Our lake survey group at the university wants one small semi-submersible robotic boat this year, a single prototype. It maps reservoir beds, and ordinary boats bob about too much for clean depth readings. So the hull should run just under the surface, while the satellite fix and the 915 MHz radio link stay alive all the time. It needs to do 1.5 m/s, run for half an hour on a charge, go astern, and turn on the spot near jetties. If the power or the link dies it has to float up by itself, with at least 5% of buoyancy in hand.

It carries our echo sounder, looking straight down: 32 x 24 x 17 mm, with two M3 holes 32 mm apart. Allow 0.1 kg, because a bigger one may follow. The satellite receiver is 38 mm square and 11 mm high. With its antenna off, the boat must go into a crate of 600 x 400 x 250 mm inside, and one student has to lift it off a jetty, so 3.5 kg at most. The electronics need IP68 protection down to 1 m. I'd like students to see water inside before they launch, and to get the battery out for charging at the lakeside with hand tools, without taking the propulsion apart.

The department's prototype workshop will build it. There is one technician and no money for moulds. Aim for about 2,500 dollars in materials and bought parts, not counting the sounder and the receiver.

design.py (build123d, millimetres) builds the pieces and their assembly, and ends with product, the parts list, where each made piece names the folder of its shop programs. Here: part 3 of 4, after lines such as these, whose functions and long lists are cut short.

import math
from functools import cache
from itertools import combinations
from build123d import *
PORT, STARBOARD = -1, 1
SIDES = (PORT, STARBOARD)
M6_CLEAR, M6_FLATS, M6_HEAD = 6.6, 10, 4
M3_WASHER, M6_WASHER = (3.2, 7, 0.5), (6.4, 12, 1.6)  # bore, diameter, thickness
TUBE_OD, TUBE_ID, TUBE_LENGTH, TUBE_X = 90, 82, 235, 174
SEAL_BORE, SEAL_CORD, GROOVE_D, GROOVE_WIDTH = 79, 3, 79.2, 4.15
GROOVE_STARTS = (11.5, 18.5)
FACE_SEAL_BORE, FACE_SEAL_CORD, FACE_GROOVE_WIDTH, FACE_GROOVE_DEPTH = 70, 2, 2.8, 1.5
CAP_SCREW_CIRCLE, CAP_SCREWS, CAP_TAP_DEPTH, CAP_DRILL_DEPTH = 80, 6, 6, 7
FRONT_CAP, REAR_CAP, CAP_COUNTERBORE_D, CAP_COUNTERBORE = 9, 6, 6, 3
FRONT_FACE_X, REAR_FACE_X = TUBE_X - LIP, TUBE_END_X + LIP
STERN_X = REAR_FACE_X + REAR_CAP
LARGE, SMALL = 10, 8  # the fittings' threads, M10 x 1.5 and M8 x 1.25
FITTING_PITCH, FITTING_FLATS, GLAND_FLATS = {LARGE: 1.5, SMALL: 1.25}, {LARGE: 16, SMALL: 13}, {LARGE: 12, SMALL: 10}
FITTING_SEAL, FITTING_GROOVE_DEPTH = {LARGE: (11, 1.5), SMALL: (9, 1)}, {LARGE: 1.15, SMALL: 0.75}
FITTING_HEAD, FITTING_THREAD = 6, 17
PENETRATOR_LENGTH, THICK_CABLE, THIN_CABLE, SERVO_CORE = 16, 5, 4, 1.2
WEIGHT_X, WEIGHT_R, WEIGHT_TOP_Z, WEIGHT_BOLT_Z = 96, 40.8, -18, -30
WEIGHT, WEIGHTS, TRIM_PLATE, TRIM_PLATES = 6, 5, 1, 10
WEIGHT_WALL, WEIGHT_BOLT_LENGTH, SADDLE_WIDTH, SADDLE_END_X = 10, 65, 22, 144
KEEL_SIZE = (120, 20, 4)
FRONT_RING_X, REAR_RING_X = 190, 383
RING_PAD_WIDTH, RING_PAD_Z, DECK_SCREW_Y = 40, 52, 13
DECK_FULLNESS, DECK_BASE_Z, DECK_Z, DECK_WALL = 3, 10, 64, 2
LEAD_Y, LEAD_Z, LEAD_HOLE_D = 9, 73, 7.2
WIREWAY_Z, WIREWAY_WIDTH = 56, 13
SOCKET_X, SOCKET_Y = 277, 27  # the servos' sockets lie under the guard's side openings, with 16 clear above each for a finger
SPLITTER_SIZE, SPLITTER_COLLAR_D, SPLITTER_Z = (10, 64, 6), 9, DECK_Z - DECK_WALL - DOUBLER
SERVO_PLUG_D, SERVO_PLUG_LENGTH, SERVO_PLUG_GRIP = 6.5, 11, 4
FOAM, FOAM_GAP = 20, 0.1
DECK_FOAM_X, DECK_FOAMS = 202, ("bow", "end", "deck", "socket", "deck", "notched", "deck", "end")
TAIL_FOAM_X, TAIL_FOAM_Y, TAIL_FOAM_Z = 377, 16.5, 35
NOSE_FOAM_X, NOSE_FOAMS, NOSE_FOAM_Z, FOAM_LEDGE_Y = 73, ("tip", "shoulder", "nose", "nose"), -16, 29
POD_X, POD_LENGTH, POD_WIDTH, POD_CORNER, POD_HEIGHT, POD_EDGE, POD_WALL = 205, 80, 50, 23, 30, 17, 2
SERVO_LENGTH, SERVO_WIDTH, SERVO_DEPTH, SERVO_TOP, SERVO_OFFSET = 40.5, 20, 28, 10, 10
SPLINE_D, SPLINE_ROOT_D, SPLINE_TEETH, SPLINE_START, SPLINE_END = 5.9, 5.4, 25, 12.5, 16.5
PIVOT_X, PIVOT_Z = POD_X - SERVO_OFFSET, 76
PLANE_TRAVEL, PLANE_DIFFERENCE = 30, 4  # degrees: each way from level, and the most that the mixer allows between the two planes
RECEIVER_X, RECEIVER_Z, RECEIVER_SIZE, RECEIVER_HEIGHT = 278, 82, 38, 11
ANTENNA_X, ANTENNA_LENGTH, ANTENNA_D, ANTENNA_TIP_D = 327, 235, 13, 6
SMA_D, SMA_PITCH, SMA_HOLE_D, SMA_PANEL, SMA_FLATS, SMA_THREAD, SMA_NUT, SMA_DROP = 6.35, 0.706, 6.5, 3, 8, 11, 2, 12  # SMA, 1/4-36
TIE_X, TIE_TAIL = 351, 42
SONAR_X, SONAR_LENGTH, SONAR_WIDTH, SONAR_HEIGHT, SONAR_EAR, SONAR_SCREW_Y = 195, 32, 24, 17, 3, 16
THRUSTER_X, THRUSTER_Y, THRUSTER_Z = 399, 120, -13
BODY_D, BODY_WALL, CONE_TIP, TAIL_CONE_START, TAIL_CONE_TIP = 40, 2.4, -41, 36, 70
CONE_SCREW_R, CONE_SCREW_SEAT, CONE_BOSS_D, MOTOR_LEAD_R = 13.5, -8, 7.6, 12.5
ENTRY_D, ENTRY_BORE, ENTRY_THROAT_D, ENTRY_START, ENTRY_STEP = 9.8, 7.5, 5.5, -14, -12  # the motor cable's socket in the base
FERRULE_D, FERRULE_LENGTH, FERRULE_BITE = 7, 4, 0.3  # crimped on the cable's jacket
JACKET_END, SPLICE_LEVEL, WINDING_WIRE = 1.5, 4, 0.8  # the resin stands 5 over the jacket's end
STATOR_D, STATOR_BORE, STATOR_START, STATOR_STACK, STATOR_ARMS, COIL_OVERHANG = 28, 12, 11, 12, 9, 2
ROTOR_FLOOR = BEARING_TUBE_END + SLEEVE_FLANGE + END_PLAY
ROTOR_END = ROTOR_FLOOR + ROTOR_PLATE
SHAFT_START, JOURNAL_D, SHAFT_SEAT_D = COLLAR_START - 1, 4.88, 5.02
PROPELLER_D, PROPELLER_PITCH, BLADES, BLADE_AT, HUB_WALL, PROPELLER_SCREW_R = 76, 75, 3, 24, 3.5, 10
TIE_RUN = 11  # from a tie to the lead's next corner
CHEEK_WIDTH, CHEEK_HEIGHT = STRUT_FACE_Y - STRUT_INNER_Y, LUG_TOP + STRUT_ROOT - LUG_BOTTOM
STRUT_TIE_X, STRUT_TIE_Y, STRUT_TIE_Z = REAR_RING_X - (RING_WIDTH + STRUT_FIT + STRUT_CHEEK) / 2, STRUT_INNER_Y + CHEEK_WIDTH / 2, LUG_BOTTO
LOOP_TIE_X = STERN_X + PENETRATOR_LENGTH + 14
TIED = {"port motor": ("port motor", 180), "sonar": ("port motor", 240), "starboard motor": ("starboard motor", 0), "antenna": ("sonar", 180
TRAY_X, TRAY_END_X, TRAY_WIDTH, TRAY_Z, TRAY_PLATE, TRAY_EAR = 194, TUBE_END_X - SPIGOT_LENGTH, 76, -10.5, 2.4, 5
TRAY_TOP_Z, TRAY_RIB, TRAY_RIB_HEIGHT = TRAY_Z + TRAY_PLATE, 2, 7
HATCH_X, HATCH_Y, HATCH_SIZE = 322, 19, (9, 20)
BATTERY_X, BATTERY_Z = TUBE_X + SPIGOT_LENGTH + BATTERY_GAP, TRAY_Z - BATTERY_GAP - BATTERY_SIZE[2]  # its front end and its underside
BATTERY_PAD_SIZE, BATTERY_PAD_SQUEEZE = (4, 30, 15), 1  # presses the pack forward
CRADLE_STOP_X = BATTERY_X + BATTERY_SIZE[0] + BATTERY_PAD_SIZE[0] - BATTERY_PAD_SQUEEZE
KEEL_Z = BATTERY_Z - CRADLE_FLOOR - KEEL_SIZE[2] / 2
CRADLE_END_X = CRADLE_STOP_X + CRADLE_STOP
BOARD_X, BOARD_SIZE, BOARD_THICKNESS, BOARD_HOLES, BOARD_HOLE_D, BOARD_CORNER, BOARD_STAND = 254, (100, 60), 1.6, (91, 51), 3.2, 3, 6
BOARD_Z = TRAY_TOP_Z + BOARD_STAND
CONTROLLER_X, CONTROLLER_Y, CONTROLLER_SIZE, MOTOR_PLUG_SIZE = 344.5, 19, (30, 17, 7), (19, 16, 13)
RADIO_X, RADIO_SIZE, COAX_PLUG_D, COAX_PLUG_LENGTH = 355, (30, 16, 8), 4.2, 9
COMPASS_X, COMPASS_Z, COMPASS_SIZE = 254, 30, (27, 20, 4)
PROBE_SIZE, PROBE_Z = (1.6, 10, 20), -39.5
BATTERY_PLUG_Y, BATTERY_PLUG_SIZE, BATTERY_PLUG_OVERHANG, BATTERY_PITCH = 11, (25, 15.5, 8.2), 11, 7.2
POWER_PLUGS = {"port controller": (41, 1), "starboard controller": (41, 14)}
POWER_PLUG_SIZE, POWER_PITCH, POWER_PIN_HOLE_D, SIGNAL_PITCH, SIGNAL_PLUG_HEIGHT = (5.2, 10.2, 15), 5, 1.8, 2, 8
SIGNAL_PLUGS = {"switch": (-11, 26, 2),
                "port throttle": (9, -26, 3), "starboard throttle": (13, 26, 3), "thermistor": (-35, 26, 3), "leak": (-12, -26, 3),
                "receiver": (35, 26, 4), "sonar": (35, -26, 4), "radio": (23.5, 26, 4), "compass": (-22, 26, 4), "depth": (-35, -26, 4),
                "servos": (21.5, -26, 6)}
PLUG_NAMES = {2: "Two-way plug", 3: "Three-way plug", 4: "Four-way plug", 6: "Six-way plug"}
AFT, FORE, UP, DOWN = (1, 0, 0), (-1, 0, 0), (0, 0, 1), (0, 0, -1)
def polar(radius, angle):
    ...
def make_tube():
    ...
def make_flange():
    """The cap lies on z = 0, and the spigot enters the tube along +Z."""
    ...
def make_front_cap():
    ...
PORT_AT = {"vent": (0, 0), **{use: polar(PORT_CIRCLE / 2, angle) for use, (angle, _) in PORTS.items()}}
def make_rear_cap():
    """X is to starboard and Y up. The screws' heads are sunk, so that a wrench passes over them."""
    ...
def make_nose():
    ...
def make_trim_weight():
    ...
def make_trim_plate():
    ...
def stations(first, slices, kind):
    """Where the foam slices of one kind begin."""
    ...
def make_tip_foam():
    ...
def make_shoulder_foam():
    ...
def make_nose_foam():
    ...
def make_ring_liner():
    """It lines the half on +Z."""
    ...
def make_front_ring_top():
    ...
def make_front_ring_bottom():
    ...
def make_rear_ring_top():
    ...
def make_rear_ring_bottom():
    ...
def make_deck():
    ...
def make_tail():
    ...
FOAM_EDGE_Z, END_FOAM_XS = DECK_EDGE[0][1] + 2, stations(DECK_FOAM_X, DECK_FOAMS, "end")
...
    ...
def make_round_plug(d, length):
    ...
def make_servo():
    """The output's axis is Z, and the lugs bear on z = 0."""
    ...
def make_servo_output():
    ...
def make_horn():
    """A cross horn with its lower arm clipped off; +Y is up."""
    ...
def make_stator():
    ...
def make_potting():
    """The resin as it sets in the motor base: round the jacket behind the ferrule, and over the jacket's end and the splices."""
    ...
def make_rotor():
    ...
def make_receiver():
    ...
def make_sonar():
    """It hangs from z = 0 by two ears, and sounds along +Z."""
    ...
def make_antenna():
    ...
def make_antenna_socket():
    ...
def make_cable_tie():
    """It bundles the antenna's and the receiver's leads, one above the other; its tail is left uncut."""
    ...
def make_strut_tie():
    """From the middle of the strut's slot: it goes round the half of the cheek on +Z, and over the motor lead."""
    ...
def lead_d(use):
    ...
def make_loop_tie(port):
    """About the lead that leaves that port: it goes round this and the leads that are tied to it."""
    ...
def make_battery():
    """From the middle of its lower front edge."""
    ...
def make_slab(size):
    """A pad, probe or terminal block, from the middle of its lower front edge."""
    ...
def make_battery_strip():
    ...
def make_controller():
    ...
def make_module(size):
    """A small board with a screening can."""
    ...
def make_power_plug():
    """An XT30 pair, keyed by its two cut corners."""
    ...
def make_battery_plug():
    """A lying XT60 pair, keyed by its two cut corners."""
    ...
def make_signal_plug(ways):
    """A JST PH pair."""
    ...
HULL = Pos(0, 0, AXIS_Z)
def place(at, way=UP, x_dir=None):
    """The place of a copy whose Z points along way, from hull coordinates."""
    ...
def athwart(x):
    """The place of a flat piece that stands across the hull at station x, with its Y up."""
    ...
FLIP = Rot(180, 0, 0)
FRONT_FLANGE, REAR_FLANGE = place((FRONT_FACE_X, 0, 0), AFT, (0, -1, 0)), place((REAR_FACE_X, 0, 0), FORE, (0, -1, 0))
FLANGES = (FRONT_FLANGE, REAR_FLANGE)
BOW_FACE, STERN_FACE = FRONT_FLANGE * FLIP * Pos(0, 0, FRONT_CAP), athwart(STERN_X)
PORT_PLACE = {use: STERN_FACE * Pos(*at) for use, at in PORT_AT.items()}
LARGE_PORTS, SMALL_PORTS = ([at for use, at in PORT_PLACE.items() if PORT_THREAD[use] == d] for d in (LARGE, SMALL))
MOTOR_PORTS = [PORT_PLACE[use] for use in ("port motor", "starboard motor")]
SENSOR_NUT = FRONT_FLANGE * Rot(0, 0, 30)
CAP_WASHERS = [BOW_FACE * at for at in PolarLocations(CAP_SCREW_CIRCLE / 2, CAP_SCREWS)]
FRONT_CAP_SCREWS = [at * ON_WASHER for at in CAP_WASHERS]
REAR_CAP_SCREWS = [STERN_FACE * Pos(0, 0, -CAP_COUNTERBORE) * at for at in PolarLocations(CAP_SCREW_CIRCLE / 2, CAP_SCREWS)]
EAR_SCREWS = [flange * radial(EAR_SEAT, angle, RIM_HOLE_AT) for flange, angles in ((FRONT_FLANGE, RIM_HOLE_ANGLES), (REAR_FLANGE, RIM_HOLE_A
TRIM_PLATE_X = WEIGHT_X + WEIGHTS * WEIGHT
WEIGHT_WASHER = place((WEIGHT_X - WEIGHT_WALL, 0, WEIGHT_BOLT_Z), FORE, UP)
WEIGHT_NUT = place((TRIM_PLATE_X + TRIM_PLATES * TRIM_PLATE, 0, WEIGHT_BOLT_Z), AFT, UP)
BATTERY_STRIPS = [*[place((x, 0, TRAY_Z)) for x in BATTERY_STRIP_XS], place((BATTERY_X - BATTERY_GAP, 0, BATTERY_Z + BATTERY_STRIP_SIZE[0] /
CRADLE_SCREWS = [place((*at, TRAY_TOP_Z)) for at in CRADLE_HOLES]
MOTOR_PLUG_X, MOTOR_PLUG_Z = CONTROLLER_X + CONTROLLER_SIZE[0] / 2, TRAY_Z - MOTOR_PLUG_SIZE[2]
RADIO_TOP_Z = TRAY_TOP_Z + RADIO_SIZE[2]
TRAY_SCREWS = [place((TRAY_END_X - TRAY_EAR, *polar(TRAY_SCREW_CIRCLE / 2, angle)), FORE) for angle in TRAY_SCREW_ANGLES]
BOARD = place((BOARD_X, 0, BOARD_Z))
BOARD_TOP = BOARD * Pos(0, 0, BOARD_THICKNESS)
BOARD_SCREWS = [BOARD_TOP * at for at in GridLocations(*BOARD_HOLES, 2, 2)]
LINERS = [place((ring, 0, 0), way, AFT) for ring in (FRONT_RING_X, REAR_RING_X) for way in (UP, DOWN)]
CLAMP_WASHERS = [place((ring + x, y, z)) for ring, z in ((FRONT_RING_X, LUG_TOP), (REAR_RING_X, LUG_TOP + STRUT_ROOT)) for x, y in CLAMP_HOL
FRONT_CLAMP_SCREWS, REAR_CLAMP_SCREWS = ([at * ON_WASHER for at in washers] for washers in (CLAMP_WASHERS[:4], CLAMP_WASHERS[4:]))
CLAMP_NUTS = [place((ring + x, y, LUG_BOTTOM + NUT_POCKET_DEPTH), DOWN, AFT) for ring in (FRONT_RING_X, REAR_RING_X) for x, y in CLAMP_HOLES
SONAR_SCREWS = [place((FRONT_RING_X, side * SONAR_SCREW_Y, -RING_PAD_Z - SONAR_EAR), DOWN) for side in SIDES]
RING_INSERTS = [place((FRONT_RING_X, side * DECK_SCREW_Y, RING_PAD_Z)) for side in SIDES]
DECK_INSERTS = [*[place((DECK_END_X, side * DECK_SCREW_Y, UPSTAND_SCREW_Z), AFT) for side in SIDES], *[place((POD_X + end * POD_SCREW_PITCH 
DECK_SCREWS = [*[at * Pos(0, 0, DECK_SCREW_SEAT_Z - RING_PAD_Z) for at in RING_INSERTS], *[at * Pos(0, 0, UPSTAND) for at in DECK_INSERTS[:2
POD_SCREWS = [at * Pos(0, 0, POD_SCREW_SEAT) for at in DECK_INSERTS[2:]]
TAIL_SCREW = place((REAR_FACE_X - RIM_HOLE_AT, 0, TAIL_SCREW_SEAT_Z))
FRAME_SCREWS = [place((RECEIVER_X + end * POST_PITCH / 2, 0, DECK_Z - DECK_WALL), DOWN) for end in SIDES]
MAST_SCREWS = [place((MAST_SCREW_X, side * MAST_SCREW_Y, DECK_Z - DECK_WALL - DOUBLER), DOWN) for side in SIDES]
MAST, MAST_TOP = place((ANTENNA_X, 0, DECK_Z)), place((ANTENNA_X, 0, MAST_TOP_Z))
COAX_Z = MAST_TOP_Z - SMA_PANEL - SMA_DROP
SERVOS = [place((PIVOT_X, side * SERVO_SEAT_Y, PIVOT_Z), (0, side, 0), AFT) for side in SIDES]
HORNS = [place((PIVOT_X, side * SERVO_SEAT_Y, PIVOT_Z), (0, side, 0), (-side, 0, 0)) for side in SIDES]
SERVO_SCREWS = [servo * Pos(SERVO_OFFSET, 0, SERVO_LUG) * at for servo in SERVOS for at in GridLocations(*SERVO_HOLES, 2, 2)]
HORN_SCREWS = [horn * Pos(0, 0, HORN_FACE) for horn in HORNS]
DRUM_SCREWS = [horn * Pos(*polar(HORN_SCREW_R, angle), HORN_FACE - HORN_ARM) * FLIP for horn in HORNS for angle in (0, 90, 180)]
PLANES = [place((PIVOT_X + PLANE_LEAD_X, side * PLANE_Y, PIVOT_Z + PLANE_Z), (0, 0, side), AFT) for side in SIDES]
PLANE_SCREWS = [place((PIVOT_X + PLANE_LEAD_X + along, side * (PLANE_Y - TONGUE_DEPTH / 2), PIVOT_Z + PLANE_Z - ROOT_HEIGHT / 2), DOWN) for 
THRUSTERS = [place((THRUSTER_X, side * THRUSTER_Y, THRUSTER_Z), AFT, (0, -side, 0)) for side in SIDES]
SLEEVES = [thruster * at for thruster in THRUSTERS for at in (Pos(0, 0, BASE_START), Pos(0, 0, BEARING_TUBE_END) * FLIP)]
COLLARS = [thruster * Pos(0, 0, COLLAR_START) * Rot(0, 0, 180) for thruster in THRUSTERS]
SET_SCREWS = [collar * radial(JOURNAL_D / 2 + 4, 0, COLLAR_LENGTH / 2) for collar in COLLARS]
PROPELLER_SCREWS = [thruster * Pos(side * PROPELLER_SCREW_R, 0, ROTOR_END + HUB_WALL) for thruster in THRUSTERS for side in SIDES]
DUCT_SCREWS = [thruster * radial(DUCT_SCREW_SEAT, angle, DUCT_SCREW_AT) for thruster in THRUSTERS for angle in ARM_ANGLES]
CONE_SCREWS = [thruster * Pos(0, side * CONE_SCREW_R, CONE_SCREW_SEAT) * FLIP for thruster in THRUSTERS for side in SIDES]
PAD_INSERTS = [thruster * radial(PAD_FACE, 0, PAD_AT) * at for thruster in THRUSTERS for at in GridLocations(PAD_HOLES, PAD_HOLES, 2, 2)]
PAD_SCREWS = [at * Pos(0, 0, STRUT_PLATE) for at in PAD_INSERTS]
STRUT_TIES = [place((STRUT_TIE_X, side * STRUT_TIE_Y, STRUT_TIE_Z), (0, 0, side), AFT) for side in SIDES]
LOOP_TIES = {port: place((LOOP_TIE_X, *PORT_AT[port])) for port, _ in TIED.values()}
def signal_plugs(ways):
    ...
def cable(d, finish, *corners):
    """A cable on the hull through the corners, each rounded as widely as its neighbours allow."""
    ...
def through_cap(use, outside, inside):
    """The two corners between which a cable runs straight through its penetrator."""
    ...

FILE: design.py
def through_tie(x, y, z):
    """The corners between which a cable runs aft through a tie."""
    return [(x + k * TIE_RUN, y, z) for k in (-1, 0, 1)]


def into_loop(use):
    """Where a lead passes the tie ahead of its loop."""
    port, angle = TIED[use]
    y, z = polar((lead_d(use) + lead_d(port)) / 2, angle)
    return through_tie(LOOP_TIE_X, PORT_AT[port][0] + y, PORT_AT[port][1] + z)


def through_tied_cap(use, inside):
    """The corners between which a cable runs straight through a loop's tie and its own penetrator."""
    return (LOOP_TIE_X + TIE_RUN, *PORT_AT[use]), *through_cap(use, LOOP_TIE_X - STERN_X - PENETRATOR_LENGTH, inside)


def into_plug(use, rise):
    """The corner over a signal plug, and the end in it."""
    x, y, ways = SIGNAL_PLUGS[use]
    top = BOARD_Z + BOARD_THICKNESS + SIGNAL_PLUG_HEIGHT
    return (BOARD_X + x, y, top + rise), (BOARD_X + x, y, top)


def into_power_plug(use, pole):
    x, y = POWER_PLUGS[use]
    top = BOARD_Z + BOARD_THICKNESS + POWER_PLUG_SIZE[2]
    return (BOARD_X + x, y + pole * POWER_PITCH / 2, top + 9), (BOARD_X + x, y + pole * POWER_PITCH / 2, top)


def motor_cable(side, use, run, loop):
    """It is tied under the port strut's cheek, and on top of the starboard one's."""
    lead_y, plug = side * (THRUSTER_Y - MOTOR_LEAD_R), (side * CONTROLLER_Y, MOTOR_PLUG_Z + MOTOR_PLUG_SIZE[2] / 2)
    plug_end, bight_x = MOTOR_PLUG_X + MOTOR_PLUG_SIZE[0], THRUSTER_X + CONE_TIP - 16
    on_cheek = (side * STRUT_TIE_Y, STRUT_TIE_Z + side * (CHEEK_HEIGHT + THICK_CABLE) / 2)
    return cable(THICK_CABLE, "black rubber", (THRUSTER_X + JACKET_END, lead_y, THRUSTER_Z), (bight_x, lead_y, THRUSTER_Z), (bight_x, *on_cheek), *through_tie(STRUT_TIE_X, *on_cheek),
                 *run, *into_loop(use), *loop, *through_tied_cap(use, 6), (plug_end + 5, *plug), (plug_end, *plug))


def winding_end(side, phase):
    """A solid enamelled wire of 0.5 mm2, from its splice in the resin to its first coil; at 10 A it loses 0.05 W."""
    splice, coil = (MOTOR_LEAD_R, phase * THICK_CABLE / 3), polar(STATOR_D / 2 - 3, phase * 360 / STATOR_ARMS)
    corners = [(JACKET_END, splice), (SPLICE_LEVEL, splice), *([(SPLICE_LEVEL, coil)] if phase else []), (STATOR_START - COIL_OVERHANG, coil)]
    return cable(WINDING_WIRE, "copper", *[(THRUSTER_X + along, side * (THRUSTER_Y - inboard), THRUSTER_Z + up) for along, (inboard, up) in corners])


def servo_core(side, core, finish):
    """One of the three cores of a servo's flat lead. Its bight under the receiver is the slack for drawing the plug."""
    x, y, socket_y = SOCKET_X - side * core * SERVO_CORE, side * LEAD_Y + core * SERVO_CORE, side * SOCKET_Y
    return cable(SERVO_CORE, finish, (POD_X + SERVO_LENGTH / 2, y, LEAD_Z), (x, y, LEAD_Z), (x, socket_y, LEAD_Z), (x, socket_y, DECK_Z + SERVO_PLUG_GRIP))


def wet_cables():
    """The loops astern are the slack that lets the rear end be drawn out, once the ties are cut; they leave the way to switch and vent open."""
    sonar_z = -RING_PAD_Z - SONAR_HEIGHT / 2
    return [
        motor_cable(PORT, "port motor", [(394, -58, -33), (422, -50, -42)], [(480, -56, -10), (502, -28, 2), (486, -12, -6), (476, -14, -10)]),
        motor_cable(STARBOARD, "starboard motor", [(392, 84, 48), (428, 76, 36), (432, 42, -2)], [(474, 54, -20), (494, 46, -12), (510, 10, 0)]),
        *[winding_end(side, phase) for side in SIDES for phase in (-1, 0, 1)],
        *[servo_core(side, core, finish) for side in SIDES for core, finish in zip((-1, 0, 1), ("orange plastic", "red plastic", "brown plastic"))],
        cable(THIN_CABLE, "black rubber", (SOCKET_X + SPLITTER_SIZE[0] / 2, 0, WIREWAY_Z + 1), (380, 0, WIREWAY_Z + 1), (394, -10, 53.5), (416, -11.5, 52), (436, -8, 42), (447, 2, 26),
              (492, 22, 12), (526, 8, 22), (498, -22, 30), *through_cap("servos", 24, 14), (330, -12, 30), (296, -18, 29), *into_plug("servos", 19)),
        cable(THIN_CABLE, "black rubber", (ANTENNA_X + 9, 0, COAX_Z), (392, 0, COAX_Z), (418, -18, 76), (414, -46, 46), (422, -48, 18),
              *into_loop("antenna"), (490, -40, 24), (528, 8, 14), (520, 54, 20), (476, 46, 26), *through_cap("antenna", 20, 14), (RADIO_X, 0, 25), (RADIO_X, 0, RADIO_TOP_Z + COAX_PLUG_LENGTH)),
        cable(THIN_CABLE, "black rubber", (RECEIVER_X + RECEIVER_SIZE / 2 + 4, 0, RECEIVER_Z + 5), (322, 0, RECEIVER_Z + 5), (340, 0, COAX_Z - THIN_CABLE), (368, 0, COAX_Z - THIN_CABLE),
              (366, -18, 98), (360, -32, 92), (360, -50, 78), (384, -57, 52), (418, -54, 42), *into_loop("receiver"), (492, -30, 30), (528, -18, 14), (516, 40, 4), (476, 44, 2),
              *through_cap("receiver", 18, 30), (335, 28, 20), *into_plug("receiver", 13)),
        cable(THIN_CABLE, "black rubber", (SONAR_X + SONAR_LENGTH / 2, 0, sonar_z), (226, 0, sonar_z), (250, -34, -34), (330, -36, -32), (364, -31, -44), (422, -34, -44), *into_loop("sonar"),
              (484, -34, -34), (520, -44, -20), (504, -36, 14), *through_tied_cap("sonar", 30), (335, -28, 20), *into_plug("sonar", 13)),
    ]


def dry_cables():
    poles = ((-1, "black plastic"), (1, "red plastic"))
    controller_front, controller_z = CONTROLLER_X - CONTROLLER_SIZE[0] / 2, TRAY_Z - CONTROLLER_SIZE[2] / 2
    plug_x, plug_z = BOARD_X - BOARD_SIZE[0] / 2 - BATTERY_PLUG_OVERHANG, BOARD_Z + BOARD_THICKNESS + BATTERY_PLUG_SIZE[2] / 2
    lead_z, bight_x = BATTERY_Z + 15, BATTERY_X - 12
    sensor_x, probe_x = FRONT_FACE_X - FRONT_CAP + FITTING_THREAD, CRADLE_END_X + PROBE_SIZE[0]
    return [
        *[cable(3.4, finish, *[(x, BATTERY_PLUG_Y + pole * BATTERY_PITCH / 2, z) for x, z in ((BATTERY_X, lead_z), (bight_x, lead_z), (bight_x, plug_z), (plug_x, plug_z))]) for pole, finish in poles],
        cable(1.6, "white plastic", (BATTERY_X, 19, lead_z), (bight_x, 19, lead_z), (bight_x, 21, 16), (208, 22, 16), *into_plug("thermistor", 8)),
        *[cable(2.4, finish, (controller_front, side * CONTROLLER_Y + pole * POWER_PITCH / 2, controller_z), (HATCH_X, side * CONTROLLER_Y + pole * POWER_PITCH / 2, controller_z),
                (HATCH_X, side * CONTROLLER_Y + pole * POWER_PITCH / 2, into_power_plug(use, pole)[0][2]), *into_power_plug(use, pole))
          for side, use in zip(SIDES, POWER_PLUGS) for pole, finish in poles],
        *[cable(1.6, "white plastic", (controller_front, side * 13.5, controller_z), (HATCH_X, side * 13.5, controller_z), (HATCH_X, side * 13.5, 10), (304, side * 22, 14), (276, side * 21, 15), *into_plug(use, 7))
          for side, use in zip(SIDES, ("port throttle", "starboard throttle"))],
        cable(1.6, "yellow plastic", (STERN_X - FITTING_THREAD, *PORT_AT["switch"]), (345, *PORT_AT["switch"]), (HATCH_X, 10.8, -26), (HATCH_X, 10.8, 33), (276, 12, 33), (264, 16, 22), *into_plug("switch", 12)),
        cable(1.6, "blue plastic", (probe_x, 0, PROBE_Z + 16), (probe_x + 6, -2, PROBE_Z + 16), (HATCH_X, -10.8, -16), (HATCH_X, -10.8, 18), (262, -14, 19), *into_plug("leak", 10)),
        # the depth sensor's lead has a turn of slack, so that the front end comes clear before it is unplugged
        cable(1.6, "green plastic", (sensor_x, 0, 0), (sensor_x + 6, 0, 0), (180, -4, -17), (182, -25, -12), (184, -24, 16), (186, 0, 18), (187, -2, -10), (189, -22, -8), (191, -19, 15), (208, -22, 16), *into_plug("depth", 8)),
        cable(2, "grey plastic", (RADIO_X - 10, 0, RADIO_TOP_Z), (RADIO_X - 10, 4, 28), (326, 19, 30), (296, 22, 29), *into_plug("radio", 19)),
        cable(2, "grey plastic", (COMPASS_X - COMPASS_SIZE[0] / 2, 4, COMPASS_Z + 1), (COMPASS_X - 22, 4, COMPASS_Z + 1), *into_plug("compass", 17)),
    ]

# ---------------------------------------------------------------- order of assembly

def copies(name, first, last=None):
    return [f"{name}-{k}" for k in range(first, (last or first) + 1)]


def put(names, way=None, travel=40):
    return {"put": names.split(", ") if isinstance(names, str) else names, **({"from": list(way), "travel": travel} if way else {})}


def drive(name, places, first=1, last=None, travel=30, offset=0):
    """One step for each screw, nut or insert, which comes in along its own axis."""
    return [put(f"{name}-{k + offset}", [round(v, 4) for v in places[k - 1].z_axis.direction], travel) for k in range(first, (last or len(places)) + 1)]


def group(name, *steps):
    return {"group": name, "steps": list(steps)}


def thruster_steps(k, name, propeller):
    inboard = (0, 1 if k == 1 else -1, 0)
    return [group(f"{name} rotor", put(f"Rotor-{k}"), put(f"Shaft-{k}", AFT, 50)),
            group(f"{name} duct", put(f"Duct-{k}"), *drive("Insert", PAD_INSERTS, 4 * k - 3, 4 * k, offset=6)),
            # The cable is passed through the base, given its ferrule, soldered to the windings and drawn back; the resin goes in by syringe, with the stator up
            group(f"{name} thruster", put(f"Motor base-{k}"), put(f"Ferrule-{k}", AFT), put(f"Stator-{k}", AFT), {"put": [f"Potting-{k}"], "in_place": "poured"},
                  put(f"Sleeve-{2 * k - 1}", FORE), put(f"Sleeve-{2 * k}", AFT),
                  put(f"@{name} rotor", AFT, 60), put(f"Collar-{k}", FORE), *drive("Set screw", SET_SCREWS, k, k, 50), put(propeller, AFT),
                  *drive("Propeller screw", PROPELLER_SCREWS, 2 * k - 1, 2 * k), put(f"@{name} duct", AFT, 60), *drive("Duct screw", DUCT_SCREWS, 4 * k - 3, 4 * k),
                  put(f"Nose cone-{k}", FORE), *drive("Cone screw", CONE_SCREWS, 2 * k - 1, 2 * k, 45),
                  put(f"{name.title()} strut-1", inboard), *drive("Pad screw", PAD_SCREWS, 4 * k - 3, 4 * k))]


def plane_steps(k, name):
    outboard = (0, -1 if k == 1 else 1, 0)
    return [group(f"{name} plane", put(f"{name.title()} fork-1"), put(f"Horn-{k}", [-v for v in outboard]), *drive("Drum screw", DRUM_SCREWS, 3 * k - 2, 3 * k),
                  put(f"Plane-{k}", outboard), *drive("Plane screw", PLANE_SCREWS, 2 * k - 1, 2 * k)),
            put(f"@{name} plane", outboard, 60), *drive("Horn screw", HORN_SCREWS, k, k)]


def board_plugs():
    return ["Battery plug-1", *copies("Power plug", 1, len(POWER_PLUGS)), *[copy for ways, name in PLUG_NAMES.items() for copy in copies(name, 1, len(signal_plugs(ways)))]]


def foam_copies(slices):
    return [f"{kind.title()} foam-{slices[:k + 1].count(kind)}" for k, kind in enumerate(slices)]


def assembly_order():
    return [
        # The outside first, on the open tube
        put("Tube-1"),
        group("front ring bottom", put("Front ring bottom-1"), put("Ring liner-2", UP, 60), *drive("Clamp nut", CLAMP_NUTS, 1, 4), put("Sonar-1", DOWN), *drive("Sonar screw", SONAR_SCREWS)),
        group("front ring top", put("Front ring top-1"), *drive("Insert", RING_INSERTS), put("Ring liner-1", DOWN, 60)),
        put("@front ring bottom", DOWN, 60), put("@front ring top", UP, 60), put(copies("Clamp washer", 1, 4), UP, 60), *drive("Front clamp screw", FRONT_CLAMP_SCREWS),
        *thruster_steps(1, "port", "Left propeller-1"), *thruster_steps(2, "starboard", "Right propeller-1"),
        group("rear ring bottom", put("Rear ring bottom-1"), put("Ring liner-4", UP, 60), *drive("Clamp nut", CLAMP_NUTS, 5, 8)),
        group("rear ring top", put("Rear ring top-1"), put("Ring liner-3", DOWN, 60)),
        put("@rear ring bottom", DOWN, 60), put("@rear ring top", UP, 60),
        put("@port thruster", UP, 120), put("@starboard thruster", UP, 120), put(copies("Clamp washer", 5, 8), UP, 60), *drive("Rear clamp screw", REAR_CLAMP_SCREWS),
        group("mast", put("Mast-1"), put("Antenna socket-1", DOWN, 70), put("Socket nut-1", UP)),
        group("deck", put("Deck-1"), *drive("Insert", DECK_INSERTS, offset=2), put("Receiver frame-1", UP), *drive("Frame screw", FRAME_SCREWS, travel=60),
              put("@mast", UP), *drive("Mast screw", MAST_SCREWS, travel=60), put("Receiver-1", UP), put("Servo splitter-1", DOWN, 60), *[put(name, DOWN, 60) for name in foam_copies(DECK_FOAMS)]),
        put("@deck", UP, 70), *drive("Deck screw", DECK_SCREWS), put(copies("Tail foam", 1, 2), UP),
        group("pod", put("Pod-1"), put("Servo-1, Servo output-1", (0, PORT, 0)), put("Servo-2, Servo output-2", (0, STARBOARD, 0)), *drive("Servo screw", SERVO_SCREWS)),
        put("@pod", UP, 50), *drive("Pod screw", POD_SCREWS, travel=45),
        put(copies("Servo plug", 1, 2), UP),
        group("rear cap", put("Rear cap-1"), put([*copies("Fitting seal", 2, 5), *copies("Small fitting seal", 1, 4)], AFT), put("Vent-1", AFT),
              *drive("Large penetrator", MOTOR_PORTS), *drive("Small penetrator", SMALL_PORTS), put("Main switch-1", AFT)),
        group("board", put("Main board-1"), put(board_plugs(), UP)),
        *[group(f"controller {k}", put(f"Motor controller-{k}"), put(f"Motor plug-{k}", AFT)) for k in (1, 2)],
        group("tray plate", put("Tray-1"), put(copies("Battery strip", 1, 2), DOWN)),
        group("tray", put("Cradle-1"), put("Keel-1", DOWN), put("Battery pad-1", UP), put("Leak probe-1", AFT), put("@tray plate", UP), *drive("Cradle screw", CRADLE_SCREWS)),
        group("rear end", put("Flange-2"), put(copies("Radial seal", 3, 4), FORE, 30), put("Face seal-2", AFT), put("@rear cap", AFT), *drive("Rear cap screw", REAR_CAP_SCREWS),
              put("@tray", FORE), *drive("Tray screw", TRAY_SCREWS), put("@controller 1", DOWN), put("@controller 2", DOWN), put("Radio-1", UP), put("Coax plug-1", UP),
              put("@board", UP), *drive("Board screw", BOARD_SCREWS), put("Compass bridge-1", UP, 60), put("Compass-1", UP)),
        # The rear end is stopped 150 short while the six cables are passed through its penetrators, given their plugs and plugged in
        put("@rear end", AFT, 300), *drive("Ear screw", EAR_SCREWS, 4), put("Tail-1", UP, 50), *drive("Tail screw", [TAIL_SCREW]),
        # The battery goes in at the bow, and the front end shuts the hull while the vent's plug is out
        put("Battery-1", FORE, 170),
        group("front cap", put("Front cap-1"), put("Fitting seal-1", FORE), put("Depth sensor-1", FORE), *drive("Fitting nut", [SENSOR_NUT])),
        group("front end", put("Flange-1"), put("Battery strip-3", AFT), put(copies("Radial seal", 1, 2), AFT, 30), put("Face seal-1", FORE), put("@front cap", FORE),
              put(copies("Cap washer", 1, CAP_SCREWS), FORE), *drive("Cap screw", FRONT_CAP_SCREWS)),
        put("@front end", FORE),
        group("weight bolt", put("Weight bolt-1"), put("Weight washer-1", AFT, 80)),
        group("nose", put("Nose-1"), {"put": ["@weight bolt"], "path": [[0, 0, 20], [110, 0, 0]]}, *[put(name, AFT, 110) for name in foam_copies(NOSE_FOAMS)],
              *[put(name, AFT, 100) for name in (*copies("Trim weight", 1, WEIGHTS), *copies("Trim plate", 1, TRIM_PLATES))], *drive("Weight nut", [WEIGHT_NUT], travel=50)),
        put("@nose", FORE, 60), *drive("Ear screw", EAR_SCREWS, 1, 3),
        *plane_steps(1, "port"), *plane_steps(2, "starboard"),
        put("Antenna-1", UP), {"put": ["Cable tie-1", *copies("Strut tie", 1, 2), "Port loop tie-1", "Starboard loop tie-1", "Upper loop tie-1"], "in_place": "tied"},
    ]


if __name__ == "__main__":
    flange, sleeve, shaft, collar, plane, duct, motor_base, nose_cone = make_flange(), make_sleeve(), make_shaft(), make_collar(), make_plane(), make_duct(), make_motor_base(), make_nose_cone()
    nose_foam, deck_foam, end_foam, tail_foam = make_nose_foam(), make_deck_foam(), make_end_foam(), make_tail_foam()
    ring_liner, potting, ferrule = make_ring_liner(), make_potting(), make_washer(THICK_CABLE - FERRULE_BITE, FERRULE_D, FERRULE_LENGTH)
    trim_weight, trim_plate, battery_strip = make_trim_weight(), make_trim_plate(), make_battery_strip()
    servo, servo_output, horn, stator, rotor = make_servo(), make_servo_output(), make_horn(), make_stator(), make_rotor()
    radial_seal, face_seal = make_o_ring(SEAL_BORE, SEAL_CORD), make_o_ring(FACE_SEAL_BORE, FACE_SEAL_CORD)
    fitting_seal = {d: make_o_ring(*size) for d, size in FITTING_SEAL.items()}
    large_penetrator, small_penetrator = make_penetrator(LARGE, THICK_CABLE), make_penetrator(SMALL, THIN_CABLE)
    clamp_nut, insert, washer, set_screw = make_lock_nut(3, 5.5, 2.4, 4), make_insert(), make_washer(*M3_WASHER), make_set_screw()
    controller, power_plug, motor_plug, servo_plug = make_controller(), make_power_plug(), make_slab(MOTOR_PLUG_SIZE), make_round_plug(SERVO_PLUG_D, SERVO_PLUG_LENGTH)
    cap_screw = {length: make_cap_screw(length) for length in (8, 10, 12, 14, 20, 30, 35)}
    button_screw = {length: make_button_screw(length) for length in (8, 10)}
    short_screw, long_screw = make_tapping_screw(9.5), make_tapping_screw(13)
    signal_plug = {ways: make_signal_plug(ways) for ways in PLUG_NAMES}
    strut_tie = make_strut_tie()

    assembly = Compound(children=[
        place((TUBE_X, 0, 0), AFT) * make_tube(),  # Tube-1
        *[at * flange for at in FLANGES],  # Flange
        *[at * Pos(0, 0, start + GROOVE_WIDTH / 2) * radial_seal for at in FLANGES for start in GROOVE_STARTS],  # Radial seal
        *[at * Pos(0, 0, FACE_GROOVE_DEPTH / 2) * face_seal for at in FLANGES],  # Face seal
        FRONT_FLANGE * FLIP * make_front_cap(),  # Front cap-1
        athwart(REAR_FACE_X) * make_rear_cap(),  # Rear cap-1
        *[at * washer for at in CAP_WASHERS],  # Cap washer
        *[at * cap_screw[14] for at in FRONT_CAP_SCREWS],  # Cap screw
        *[at * cap_screw[8] for at in REAR_CAP_SCREWS],  # Rear cap screw
        BOW_FACE * make_depth_sensor(),  # Depth sensor-1
        SENSOR_NUT * make_nut(LARGE, FITTING_FLATS[LARGE], 5),  # Fitting nut-1
        PORT_PLACE["vent"] * make_vent(),  # Vent-1
        PORT_PLACE["switch"] * make_main_switch(),  # Main switch-1
        *[at * large_penetrator for at in MOTOR_PORTS],  # Large penetrator
        *[at * small_penetrator for at in SMALL_PORTS],  # Small penetrator
        *[at * Pos(0, 0, FITTING_GROOVE_DEPTH[LARGE] / 2) * fitting_seal[LARGE] for at in (BOW_FACE, *LARGE_PORTS)],  # Fitting seal
        *[at * Pos(0, 0, FITTING_GROOVE_DEPTH[SMALL] / 2) * fitting_seal[SMALL] for at in SMALL_PORTS],  # Small fitting seal

        HULL * make_tray(),  # Tray-1
        *[at * cap_screw[10] for at in TRAY_SCREWS],  # Tray screw
        HULL * make_cradle(),  # Cradle-1
        *[at * short_screw for at in CRADLE_SCREWS],  # Cradle screw
        place((CRADLE_STOP_X - KEEL_SIZE[0] / 2, 0, KEEL_Z)) * make_keel(),  # Keel-1
        place((BATTERY_X, 0, BATTERY_Z)) * make_battery(),  # Battery-1
        place((CRADLE_STOP_X - BATTERY_PAD_SIZE[0], 0, BATTERY_Z + 3)) * make_slab(BATTERY_PAD_SIZE),  # Battery pad-1
        *[at * battery_strip for at in BATTERY_STRIPS],  # Battery strip
        place((CRADLE_END_X, 0, PROBE_Z)) * make_slab(PROBE_SIZE),  # Leak probe-1
        BOARD * make_main_board(),  # Main board-1
        *[at * short_screw for at in BOARD_SCREWS],  # Board screw
        BOARD_TOP * Pos(-BOARD_SIZE[0] / 2 - BATTERY_PLUG_OVERHANG, BATTERY_PLUG_Y) * make_battery_plug(),  # Battery plug-1
        *[BOARD_TOP * Pos(*at) * power_plug for at in POWER_PLUGS.values()],  # Power plug
        *[at * signal_plug[2] for at in signal_plugs(2)],  # Two-way plug
        *[at * signal_plug[3] for at in signal_plugs(3)],  # Three-way plug
        *[at * signal_plug[4] for at in signal_plugs(4)],  # Four-way plug
        *[at * signal_plug[6] for at in signal_plugs(6)],  # Six-way plug
        *[place((CONTROLLER_X, side * CONTROLLER_Y, TRAY_Z), DOWN, AFT) * controller for side in SIDES],  # Motor controller
        *[place((MOTOR_PLUG_X, side * CONTROLLER_Y, MOTOR_PLUG_Z)) * motor_plug for side in SIDES],  # Motor plug
        place((RADIO_X, 0, TRAY_TOP_Z)) * make_module(RADIO_SIZE),  # Radio-1
        place((RADIO_X, 0, RADIO_TOP_Z)) * make_round_plug(COAX_PLUG_D, COAX_PLUG_LENGTH),  # Coax plug-1
        place((COMPASS_X, 0, 0)) * make_compass_bridge(),  # Compass bridge-1
        place((COMPASS_X, 0, COMPASS_Z)) * make_module(COMPASS_SIZE),  # Compass-1

        HULL * make_nose(),  # Nose-1
        *[athwart(WEIGHT_X + k * WEIGHT) * trim_weight for k in range(WEIGHTS)],  # Trim weight
        *[athwart(TRIM_PLATE_X + k * TRIM_PLATE) * trim_plate for k in range(TRIM_PLATES)],  # Trim plate
        WEIGHT_WASHER * make_washer(*M6_WASHER),  # Weight washer-1
        WEIGHT_WASHER * Pos(0, 0, M6_WASHER[2]) * make_weight_bolt(),  # Weight bolt-1
        WEIGHT_NUT * make_lock_nut(6, M6_FLATS, 5.2, 7),  # Weight nut-1
        athwart(*stations(NOSE_FOAM_X, NOSE_FOAMS, "tip")) * make_tip_foam(),  # Tip foam-1
        athwart(*stations(NOSE_FOAM_X, NOSE_FOAMS, "shoulder")) * make_shoulder_foam(),  # Shoulder foam-1
        *[athwart(x) * nose_foam for x in stations(NOSE_FOAM_X, NOSE_FOAMS, "nose")],  # Nose foam

        place((FRONT_RING_X, 0, 0)) * make_front_ring_top(),  # Front ring top-1
        place((FRONT_RING_X, 0, 0)) * make_front_ring_bottom(),  # Front ring bottom-1
        place((REAR_RING_X, 0, 0)) * make_rear_ring_top(),  # Rear ring top-1
        place((REAR_RING_X, 0, 0)) * make_rear_ring_bottom(),  # Rear ring bottom-1
        *[at * ring_liner for at in LINERS],  # Ring liner
        *[at * washer for at in CLAMP_WASHERS],  # Clamp washer
        *[at * cap_screw[30] for at in FRONT_CLAMP_SCREWS],  # Front clamp screw
        *[at * cap_screw[35] for at in REAR_CLAMP_SCREWS],  # Rear clamp screw
        *[at * clamp_nut for at in CLAMP_NUTS],  # Clamp nut
        *[at * button_screw[10] for at in EAR_SCREWS],  # Ear screw
        place((SONAR_X, 0, -RING_PAD_Z), DOWN, AFT) * make_sonar(),  # Sonar-1
        *[at * short_screw for at in SONAR_SCREWS],  # Sonar screw

        HULL * make_deck(),  # Deck-1
        HULL * make_tail(),  # Tail-1
        athwart(DECK_FOAM_X) * make_bow_foam(),  # Bow foam-1
        *[athwart(x) * end_foam for x in END_FOAM_XS],  # End foam
        *[athwart(x) * deck_foam for x in stations(DECK_FOAM_X, DECK_FOAMS, "deck")],  # Deck foam
        athwart(*stations(DECK_FOAM_X, DECK_FOAMS, "socket")) * make_socket_foam(),  # Socket foam-1
        athwart(*stations(DECK_FOAM_X, DECK_FOAMS, "notched")) * make_notched_foam(),  # Notched foam-1
        *[at * tail_foam for at in (athwart(TAIL_FOAM_X), athwart(TAIL_FOAM_X + FOAM) * Rot(0, 180, 0))],  # Tail foam
        place((SOCKET_X, 0, SPLITTER_Z)) * make_servo_splitter(),  # Servo splitter-1
        *[place((SOCKET_X, side * SOCKET_Y, DECK_Z + SERVO_PLUG_GRIP), DOWN) * servo_plug for side in SIDES],  # Servo plug
        *[at * insert for at in (*RING_INSERTS, *DECK_INSERTS, *PAD_INSERTS)],  # Insert
        *[at * cap_screw[12] for at in DECK_SCREWS],  # Deck screw
        TAIL_SCREW * cap_screw[14],  # Tail screw-1
        place((RECEIVER_X, 0, RECEIVER_Z)) * make_receiver_frame(),  # Receiver frame-1
        *[at * short_screw for at in FRAME_SCREWS],  # Frame screw
        place((RECEIVER_X, 0, RECEIVER_Z)) * make_receiver(),  # Receiver-1
        MAST * make_mast(),  # Mast-1
        *[at * long_screw for at in MAST_SCREWS],  # Mast screw
        MAST_TOP * Pos(0, 0, -SMA_PANEL) * make_antenna_socket(),  # Antenna socket-1
        MAST_TOP * make_nut(SMA_D, SMA_FLATS, SMA_NUT),  # Socket nut-1
        MAST_TOP * make_antenna(),  # Antenna-1
        place((TIE_X, 0, COAX_Z - THIN_CABLE / 2)) * make_cable_tie(),  # Cable tie-1

        place((POD_X, 0, DECK_Z)) * make_pod(),  # Pod-1
        *[at * cap_screw[20] for at in POD_SCREWS],  # Pod screw
        *[at * servo for at in SERVOS],  # Servo
        *[at * servo_output for at in HORNS],  # Servo output
        *[at * short_screw for at in SERVO_SCREWS],  # Servo screw
        *[at * horn for at in HORNS],  # Horn
        *[at * cap_screw[10] for at in HORN_SCREWS],  # Horn screw
        place((PIVOT_X, 0, PIVOT_Z)) * make_port_fork(),  # Port fork-1
        place((PIVOT_X, 0, PIVOT_Z)) * make_starboard_fork(),  # Starboard fork-1
        *[at * short_screw for at in DRUM_SCREWS],  # Drum screw
        *[at * plane for at in PLANES],  # Plane
        *[at * long_screw for at in PLANE_SCREWS],  # Plane screw

        place((REAR_RING_X, 0, 0)) * make_port_strut(),  # Port strut-1
        place((REAR_RING_X, 0, 0)) * make_starboard_strut(),  # Starboard strut-1
        *[at * cap_screw[12] for at in PAD_SCREWS],  # Pad screw
        *[at * duct for at in THRUSTERS],  # Duct
        *[at * motor_base for at in THRUSTERS],  # Motor base
        *[at * short_screw for at in DUCT_SCREWS],  # Duct screw
        *[at * nose_cone for at in THRUSTERS],  # Nose cone
        *[at * long_screw for at in CONE_SCREWS],  # Cone screw
        *[at * sleeve for at in SLEEVES],  # Sleeve
        *[at * stator for at in THRUSTERS],  # Stator
        *[at * Pos(MOTOR_LEAD_R, 0, ENTRY_STEP) * ferrule for at in THRUSTERS],  # Ferrule
        *[at * potting for at in THRUSTERS],  # Potting
        *[at * rotor for at in THRUSTERS],  # Rotor
        *[at * Pos(0, 0, SHAFT_START) * shaft for at in THRUSTERS],  # Shaft
        *[at * collar for at in COLLARS],  # Collar
        *[at * set_screw for at in SET_SCREWS],  # Set screw
        THRUSTERS[0] * make_left_propeller(),  # Left propeller-1
        THRUSTERS[1] * make_right_propeller(),  # Right propeller-1
        *[at * button_screw[8] for at in PROPELLER_SCREWS],  # Propeller screw
        *[at * strut_tie for at in STRUT_TIES],  # Strut tie
        LOOP_TIES["port motor"] * make_loop_tie("port motor"),  # Port loop tie-1
        LOOP_TIES["starboard motor"] * make_loop_tie("starboard motor"),  # Starboard loop tie-1
        LOOP_TIES["sonar"] * make_loop_tie("sonar"),  # Upper loop tie-1
    ])

    def made(name, material, finish, **more):
        return {name: {"folder": name.lower().replace(" ", "_"), "material": material, "finish": finish, **more}}

    def thread(male, d, pitch, start, end):
        return {"male": male, "d": d, "pitch": pitch, "from": list(start), "to": list(end)}

    def plane_body(k, name):
        return [f"Servo output-{k}", f"Horn-{k}", f"Horn screw-{k}", f"{name} fork-1", *copies("Drum screw", 3 * k - 2, 3 * k), f"Plane-{k}", *copies("Plane screw", 2 * k - 1, 2 * k)]

    def propeller_body(k, hand):
        return [f"Rotor-{k}", f"Shaft-{k}", f"Collar-{k}", f"Set screw-{k}", f"{hand} propeller-1", *copies("Propeller screw", 2 * k - 1, 2 * k)]

    def planes(pitch, roll=0):
        """The mixer's rule: both planes follow pitch, and roll, from -1 to 1, parts them by PLANE_DIFFERENCE at the most."""
        half = max(-1, min(1, roll)) * PLANE_DIFFERENCE / 2
        return {"port plane": pitch - half, "starboard plane": pitch + half}

    RED, BLACK = "#c8321c plastic", "#1c1c1a plastic"
    SERVO_UNIT = "waterproof standard servo 4.8 to 6 V, 0.73 N m and 0.2 s per 60 degrees at 5 V"
    MOTOR_UNIT = "flooded brushless outrunner motor, frameless, 35 mm, 300 rpm per volt, 12 V 120 W"
    bulkhead = {d: {"material": "aluminium 6061-T6", "threads": [thread(True, d, pitch, (0, 0, 0), (0, 0, -FITTING_THREAD))]} for d, pitch in FITTING_PITCH.items()}
    screws = {"ISO4762 M3x8": ("Rear cap screw",), "ISO4762 M3x10": ("Tray screw", "Horn screw"), "ISO4762 M3x12": ("Deck screw", "Pad screw"),
              "ISO4762 M3x14": ("Cap screw", "Tail screw"), "ISO4762 M3x20": ("Pod screw",), "ISO4762 M3x30": ("Front clamp screw",), "ISO4762 M3x35": ("Rear clamp screw",),
              "ISO7380 M3x8": ("Propeller screw",), "ISO7380 M3x10": ("Ear screw",), "ISO4026 M3x4": ("Set screw",), "ISO10511 M3": ("Clamp nut",),
              "ISO7089 M3": ("Cap washer", "Clamp washer"), f"ISO4017 M6x{WEIGHT_BOLT_LENGTH}": ("Weight bolt",), "ISO7089 M6": ("Weight washer",), "ISO7040 M6": ("Weight nut",),
              "TAPPING 2.9x9.5": ("Board screw", "Cradle screw", "Sonar screw", "Frame screw", "Servo screw", "Drum screw", "Duct screw"), "TAPPING 2.9x13": ("Plane screw", "Cone screw", "Mast screw")}

    product = {
        "name": "Semi-submersible research boat",
        "yearly": 1,  # a university's prototype
        "pieces": {
            **made("Tube", "acrylic", "clear"),
            **made("Flange", "aluminium 6061-T6", "#151515 anodised"),
            **made("Front cap", "acrylic", "clear"),
            **made("Rear cap", "aluminium 6061-T6", "#151515 anodised"),
            **{k: v for name in ("Tray", "Cradle", "Compass bridge") for k, v in made(name, "PETG", "light grey plastic").items()},
            **made("Main board", "FR4", "green"),
            **{k: v for name in ("Trim weight", "Trim plate", "Keel") for k, v in made(name, "stainless steel 316", "stainless steel").items()},
            **made("Shaft", "stainless steel 316", "stainless steel"),
            **made("Collar", "stainless steel 316", "stainless steel"),
            **made("Sleeve", "acetal (POM)", "white plastic"),
            **made("Ring liner", "rubber EPDM", "black rubber"),
            **{k: v for name in ("Nose", "Deck", "Tail", "Pod", "Port fork", "Starboard fork", "Plane", "Receiver frame", "Mast", "Port strut", "Starboard strut") for k, v in made(name, "ASA", RED).items()},
            **{k: v for name in ("Front ring top", "Front ring bottom", "Rear ring top", "Rear ring bottom") for k, v in made(name, "ASA", BLACK).items()},
            **{k: v for name in ("Duct", "Motor base", "Nose cone", "Left propeller", "Right propeller") for k, v in made(name, "PA12", BLACK).items()},
            **{k: v for name in ("Tip foam", "Shoulder foam", "Nose foam", "Bow foam", "End foam", "Deck foam", "Socket foam", "Notched foam", "Tail foam") for k, v in made(name, "foam", "light grey foam").items()},
            **{name: {"bought": size, "material": "stainless steel 316", "finish": "stainless steel"} for size, names in screws.items() for name in names},
            "Insert": {"bought": "INSERT M3x6"},
            "Radial seal": {"bought": "ORING 79x3", "material": "rubber NBR"},
            "Face seal": {"bought": "ORING 70x2", "material": "rubber NBR"},
            "Fitting seal": {"bought": "ORING 11x1.5", "material": "rubber NBR"},
            "Small fitting seal": {"bought": "ORING 9x1", "material": "rubber NBR"},
            "Fitting nut": {"bought": "ISO4035 M10", "material": "aluminium 6061-T6", "finish": "#151515 anodised", "grams": 2},
            "Large penetrator": {"bought": "compression cable penetrator M10, 5 mm cable", "finish": "#b3261e anodised", "grams": 8, **bulkhead[LARGE]},
            "Small penetrator": {"bought": "compression cable penetrator M8, 4 mm cable", "finish": "#151515 anodised", "grams": 5, **bulkhead[SMALL]},
            "Vent": {"bought": "pressure relief valve M10, opens at 0.3 bar, with screw-out vent plug", "finish": "#151515 anodised", "grams": 9, **bulkhead[LARGE]},
            "Main switch": {"bought": "sealed rotary switch M10 with long stem, 24 V 5 A", "finish": "#b3261e anodised", "grams": 15, **bulkhead[LARGE]},
            "Depth sensor": {"bought": "water pressure sensor M10, 2 bar absolute, I2C, 5 V 0.01 W", "finish": "#151515 anodised", "grams": 9, **bulkhead[LARGE]},
            "Leak probe": {"bought": "self-adhesive water leak probe, 5 V", "material": "FR4", "finish": "#27509b plastic", "grams": 0.6},
            "Battery": {"bought": "lithium polymer battery 3S 11.1 V 3.0 Ah with protection board, thermistor and pull tab", "finish": "dark grey plastic", "grams": 240},
            "Battery pad": {"bought": "self-adhesive foam pad 30 x 15 x 4", "material": "foam", "finish": "black foam", "grams": 0.2},
            "Battery strip": {"bought": "self-adhesive foam tape 12 x 1.5, 43 long", "material": "foam", "finish": "black foam", "grams": 0.1},
            "Motor controller": {"bought": "reversible brushless speed controller 30 A, 7 to 26 V", "finish": "#27509b plastic", "grams": 16},
            "Radio": {"bought": "telemetry radio module 915 MHz, 5 V 0.5 W", "finish": "tin", "grams": 8},
            "Compass": {"bought": "nine-axis inertial sensor module with compass, 5 V 0.06 W", "finish": "#27509b plastic", "grams": 3},
            "Battery plug": {"bought": "XT60 plug and right-angle board socket, 30 A", "material": "PA6", "finish": "yellow plastic", "grams": 7},
            "Power plug": {"bought": "XT30 plug and board socket, 15 A", "material": "PA6", "finish": "yellow plastic", "grams": 2},
            "Motor plug": {"bought": "keyed three-pole screw terminal plug and socket, pitch 5, 12 A", "material": "PA6", "finish": "green plastic", "grams": 6},
            "Coax plug": {"bought": "straight MMCX coaxial plug and board socket", "material": "brass C360", "finish": "brass", "grams": 0.8},
            "Servo splitter": {"bought": "moulded splitter with two sealed three-pole sockets, 3 A, on a six-core cable", "material": "TPU", "finish": RED, "grams": 5},
            "Servo plug": {"bought": "sealed keyed three-pole plug, 3 A", "material": "TPU", "finish": RED, "grams": 0.6},
            **{name: {"bought": f"JST PH {ways}-way plug and board socket, 2 A", "material": "PA6", "finish": "white plastic", "grams": 0.4} for ways, name in PLUG_NAMES.items()},
            "Sonar": {"bought": "sealed echo sounder 200 kHz with serial output, 5 V 0.3 W", "material": "ABS", "finish": "#35322c plastic", "grams": 30},
            "Receiver": {"bought": "sealed satellite receiver with serial output, 5 V 0.2 W", "material": "ABS", "finish": "#2b2826 plastic", "grams": 26},
            "Antenna": {"bought": "whip antenna 915 MHz with SMA plug", "material": "TPU", "finish": "black plastic", "grams": 22,
                        "threads": [thread(False, SMA_D, SMA_PITCH, (0, 0, SMA_NUT), (0, 0, SMA_THREAD - SMA_PANEL))]},
            "Antenna socket": {"bought": "sealed right-angle SMA bulkhead socket", "material": "brass C360", "finish": "black", "grams": 5, "threads": [thread(True, SMA_D, SMA_PITCH, (0, 0, 0), (0, 0, SMA_THREAD - 0.5))]},

            "Socket nut": {"bought": "SMA panel nut 1/4-36", "material": "brass C360", "finish": "brass", "grams": 0.4, "threads": [thread(False, SMA_D, SMA_PITCH, (0, 0, 0), (0, 0, SMA_NUT))]},
            **{name: {"bought": "cable tie 2.5 x 120", "material": "PA6", "finish": "black plastic", "grams": 0.3}
               for name in ("Cable tie", "Strut tie", "Port loop tie", "Starboard loop tie", "Upper loop tie")},
            "Servo": {"bought": SERVO_UNIT, "material": "PA6-GF30", "finish": "#1f5aa8 plastic", "grams": 43},
            "Servo output": {"bought": SERVO_UNIT, "material": "stainless steel 304", "finish": "steel", "grams": 2, "threads": [thread(False, 3, 0.5, (0, 0, SPLINE_END), (0, 0, SPLINE_END - 7))]},
            "Horn": {"bought": "servo cross horn, 25 teeth", "material": "PA6-GF30", "finish": "black plastic", "grams": 1.4},
            "Stator": {"bought": MOTOR_UNIT, "finish": "#24503a paint", "grams": 36},
            "Ferrule": {"bought": "crimp ferrule 7 x 4 for 5 mm cable", "material": "stainless steel 316", "finish": "stainless steel", "grams": 0.6},
            "Potting": {"bought": "marine epoxy potting resin, 2 ml", "material": "resin", "finish": "black plastic", "grams": 2.4},
            "Rotor": {"bought": MOTOR_UNIT, "material": "stainless steel 420", "finish": "blackened steel", "grams": 62,
                      "threads": [thread(False, 3, 0.5, (side * PROPELLER_SCREW_R, 0, ROTOR_END), (side * PROPELLER_SCREW_R, 0, ROTOR_FLOOR)) for side in SIDES]},
        },
        "bodies": {"hull": ["Tube-1"], "port plane": plane_body(1, "Port"), "starboard plane": plane_body(2, "Starboard"),
                   "port propeller": propeller_body(1, "Left"), "starboard propeller": propeller_body(2, "Right")},
        # Set, propeller, pad and horn screws go in with threadlocker, which is kept off the acrylic
        # The front cap's screws take 0.15 N m, which closes the face seal and puts 8 MPa on the acrylic under their washers
        # The clamp screws are not torqued: they go one turn past snug, about 100 N each and 10 MPa in the ring.
        #   At a friction of 0.5 a ring holds 630 N, against 54 N of thrust and 166 N on a flange at the relief valve's 0.3 bar
        # The weights lie on their saddle, so their lock nut is only run up snug
        "joins": [
            # the O-rings are squeezed 20% and only seal; the rings' ears hold the flanges in
            *[[f"Radial seal-{k}", other, "press"] for k in range(1, 5) for other in ("Tube-1", f"Flange-{(k + 1) // 2}")],
            # the knurled inserts are melted in
            *[[f"Insert-{k}", host, "press"] for k, host in enumerate(2 * ["Front ring top-1"] + 4 * ["Deck-1"] + 4 * ["Duct-1"] + 4 * ["Duct-2"], 1)],
            *[[f"Sleeve-{k}", f"Motor base-{(k + 1) // 2}", "press"] for k in range(1, 5)],
            *[[f"Ring liner-{k}", f"{half}-1", "glue"] for k, half in enumerate(("Front ring top", "Front ring bottom", "Rear ring top", "Rear ring bottom"), 1)],
            *[[name, "Tube-1", "clamp"] for name in copies("Ring liner", 1, len(LINERS))],
            *[join for k in (1, 2) for join in ([f"Stator-{k}", f"Motor base-{k}", "glue"], [f"Potting-{k}", f"Motor base-{k}", "glue"], [f"Shaft-{k}", f"Rotor-{k}", "press"])],
            # the modules, and the receiver below, sit on adhesive pads
            *[[name, "Tray-1", "glue"] for name in ("Motor controller-1", "Motor controller-2", "Radio-1", "Compass bridge-1", *copies("Battery strip", 1, 2))],
            ["Compass-1", "Compass bridge-1", "glue"],
            ["Battery strip-3", "Flange-1", "glue"],
            *[[name, "Cradle-1", "glue"] for name in ("Keel-1", "Battery pad-1", "Leak probe-1")],
            *[[name, "Main board-1", "solder"] for name in board_plugs()],
            *[[f"Motor plug-{k}", f"Motor controller-{k}", "solder"] for k in (1, 2)],
            ["Coax plug-1", "Radio-1", "solder"],
            *[[name, "Servo splitter-1", "press"] for name in copies("Servo plug", 1, 2)],
            *[[name, "Nose-1", "glue"] for name in foam_copies(NOSE_FOAMS)],
            *[[name, "Deck-1", "glue"] for name in ("Servo splitter-1", *foam_copies(DECK_FOAMS))],
            *[[name, "Rear ring top-1", "glue"] for name in copies("Tail foam", 1, 2)],
            ["Receiver-1", "Receiver frame-1", "glue"],
        ],
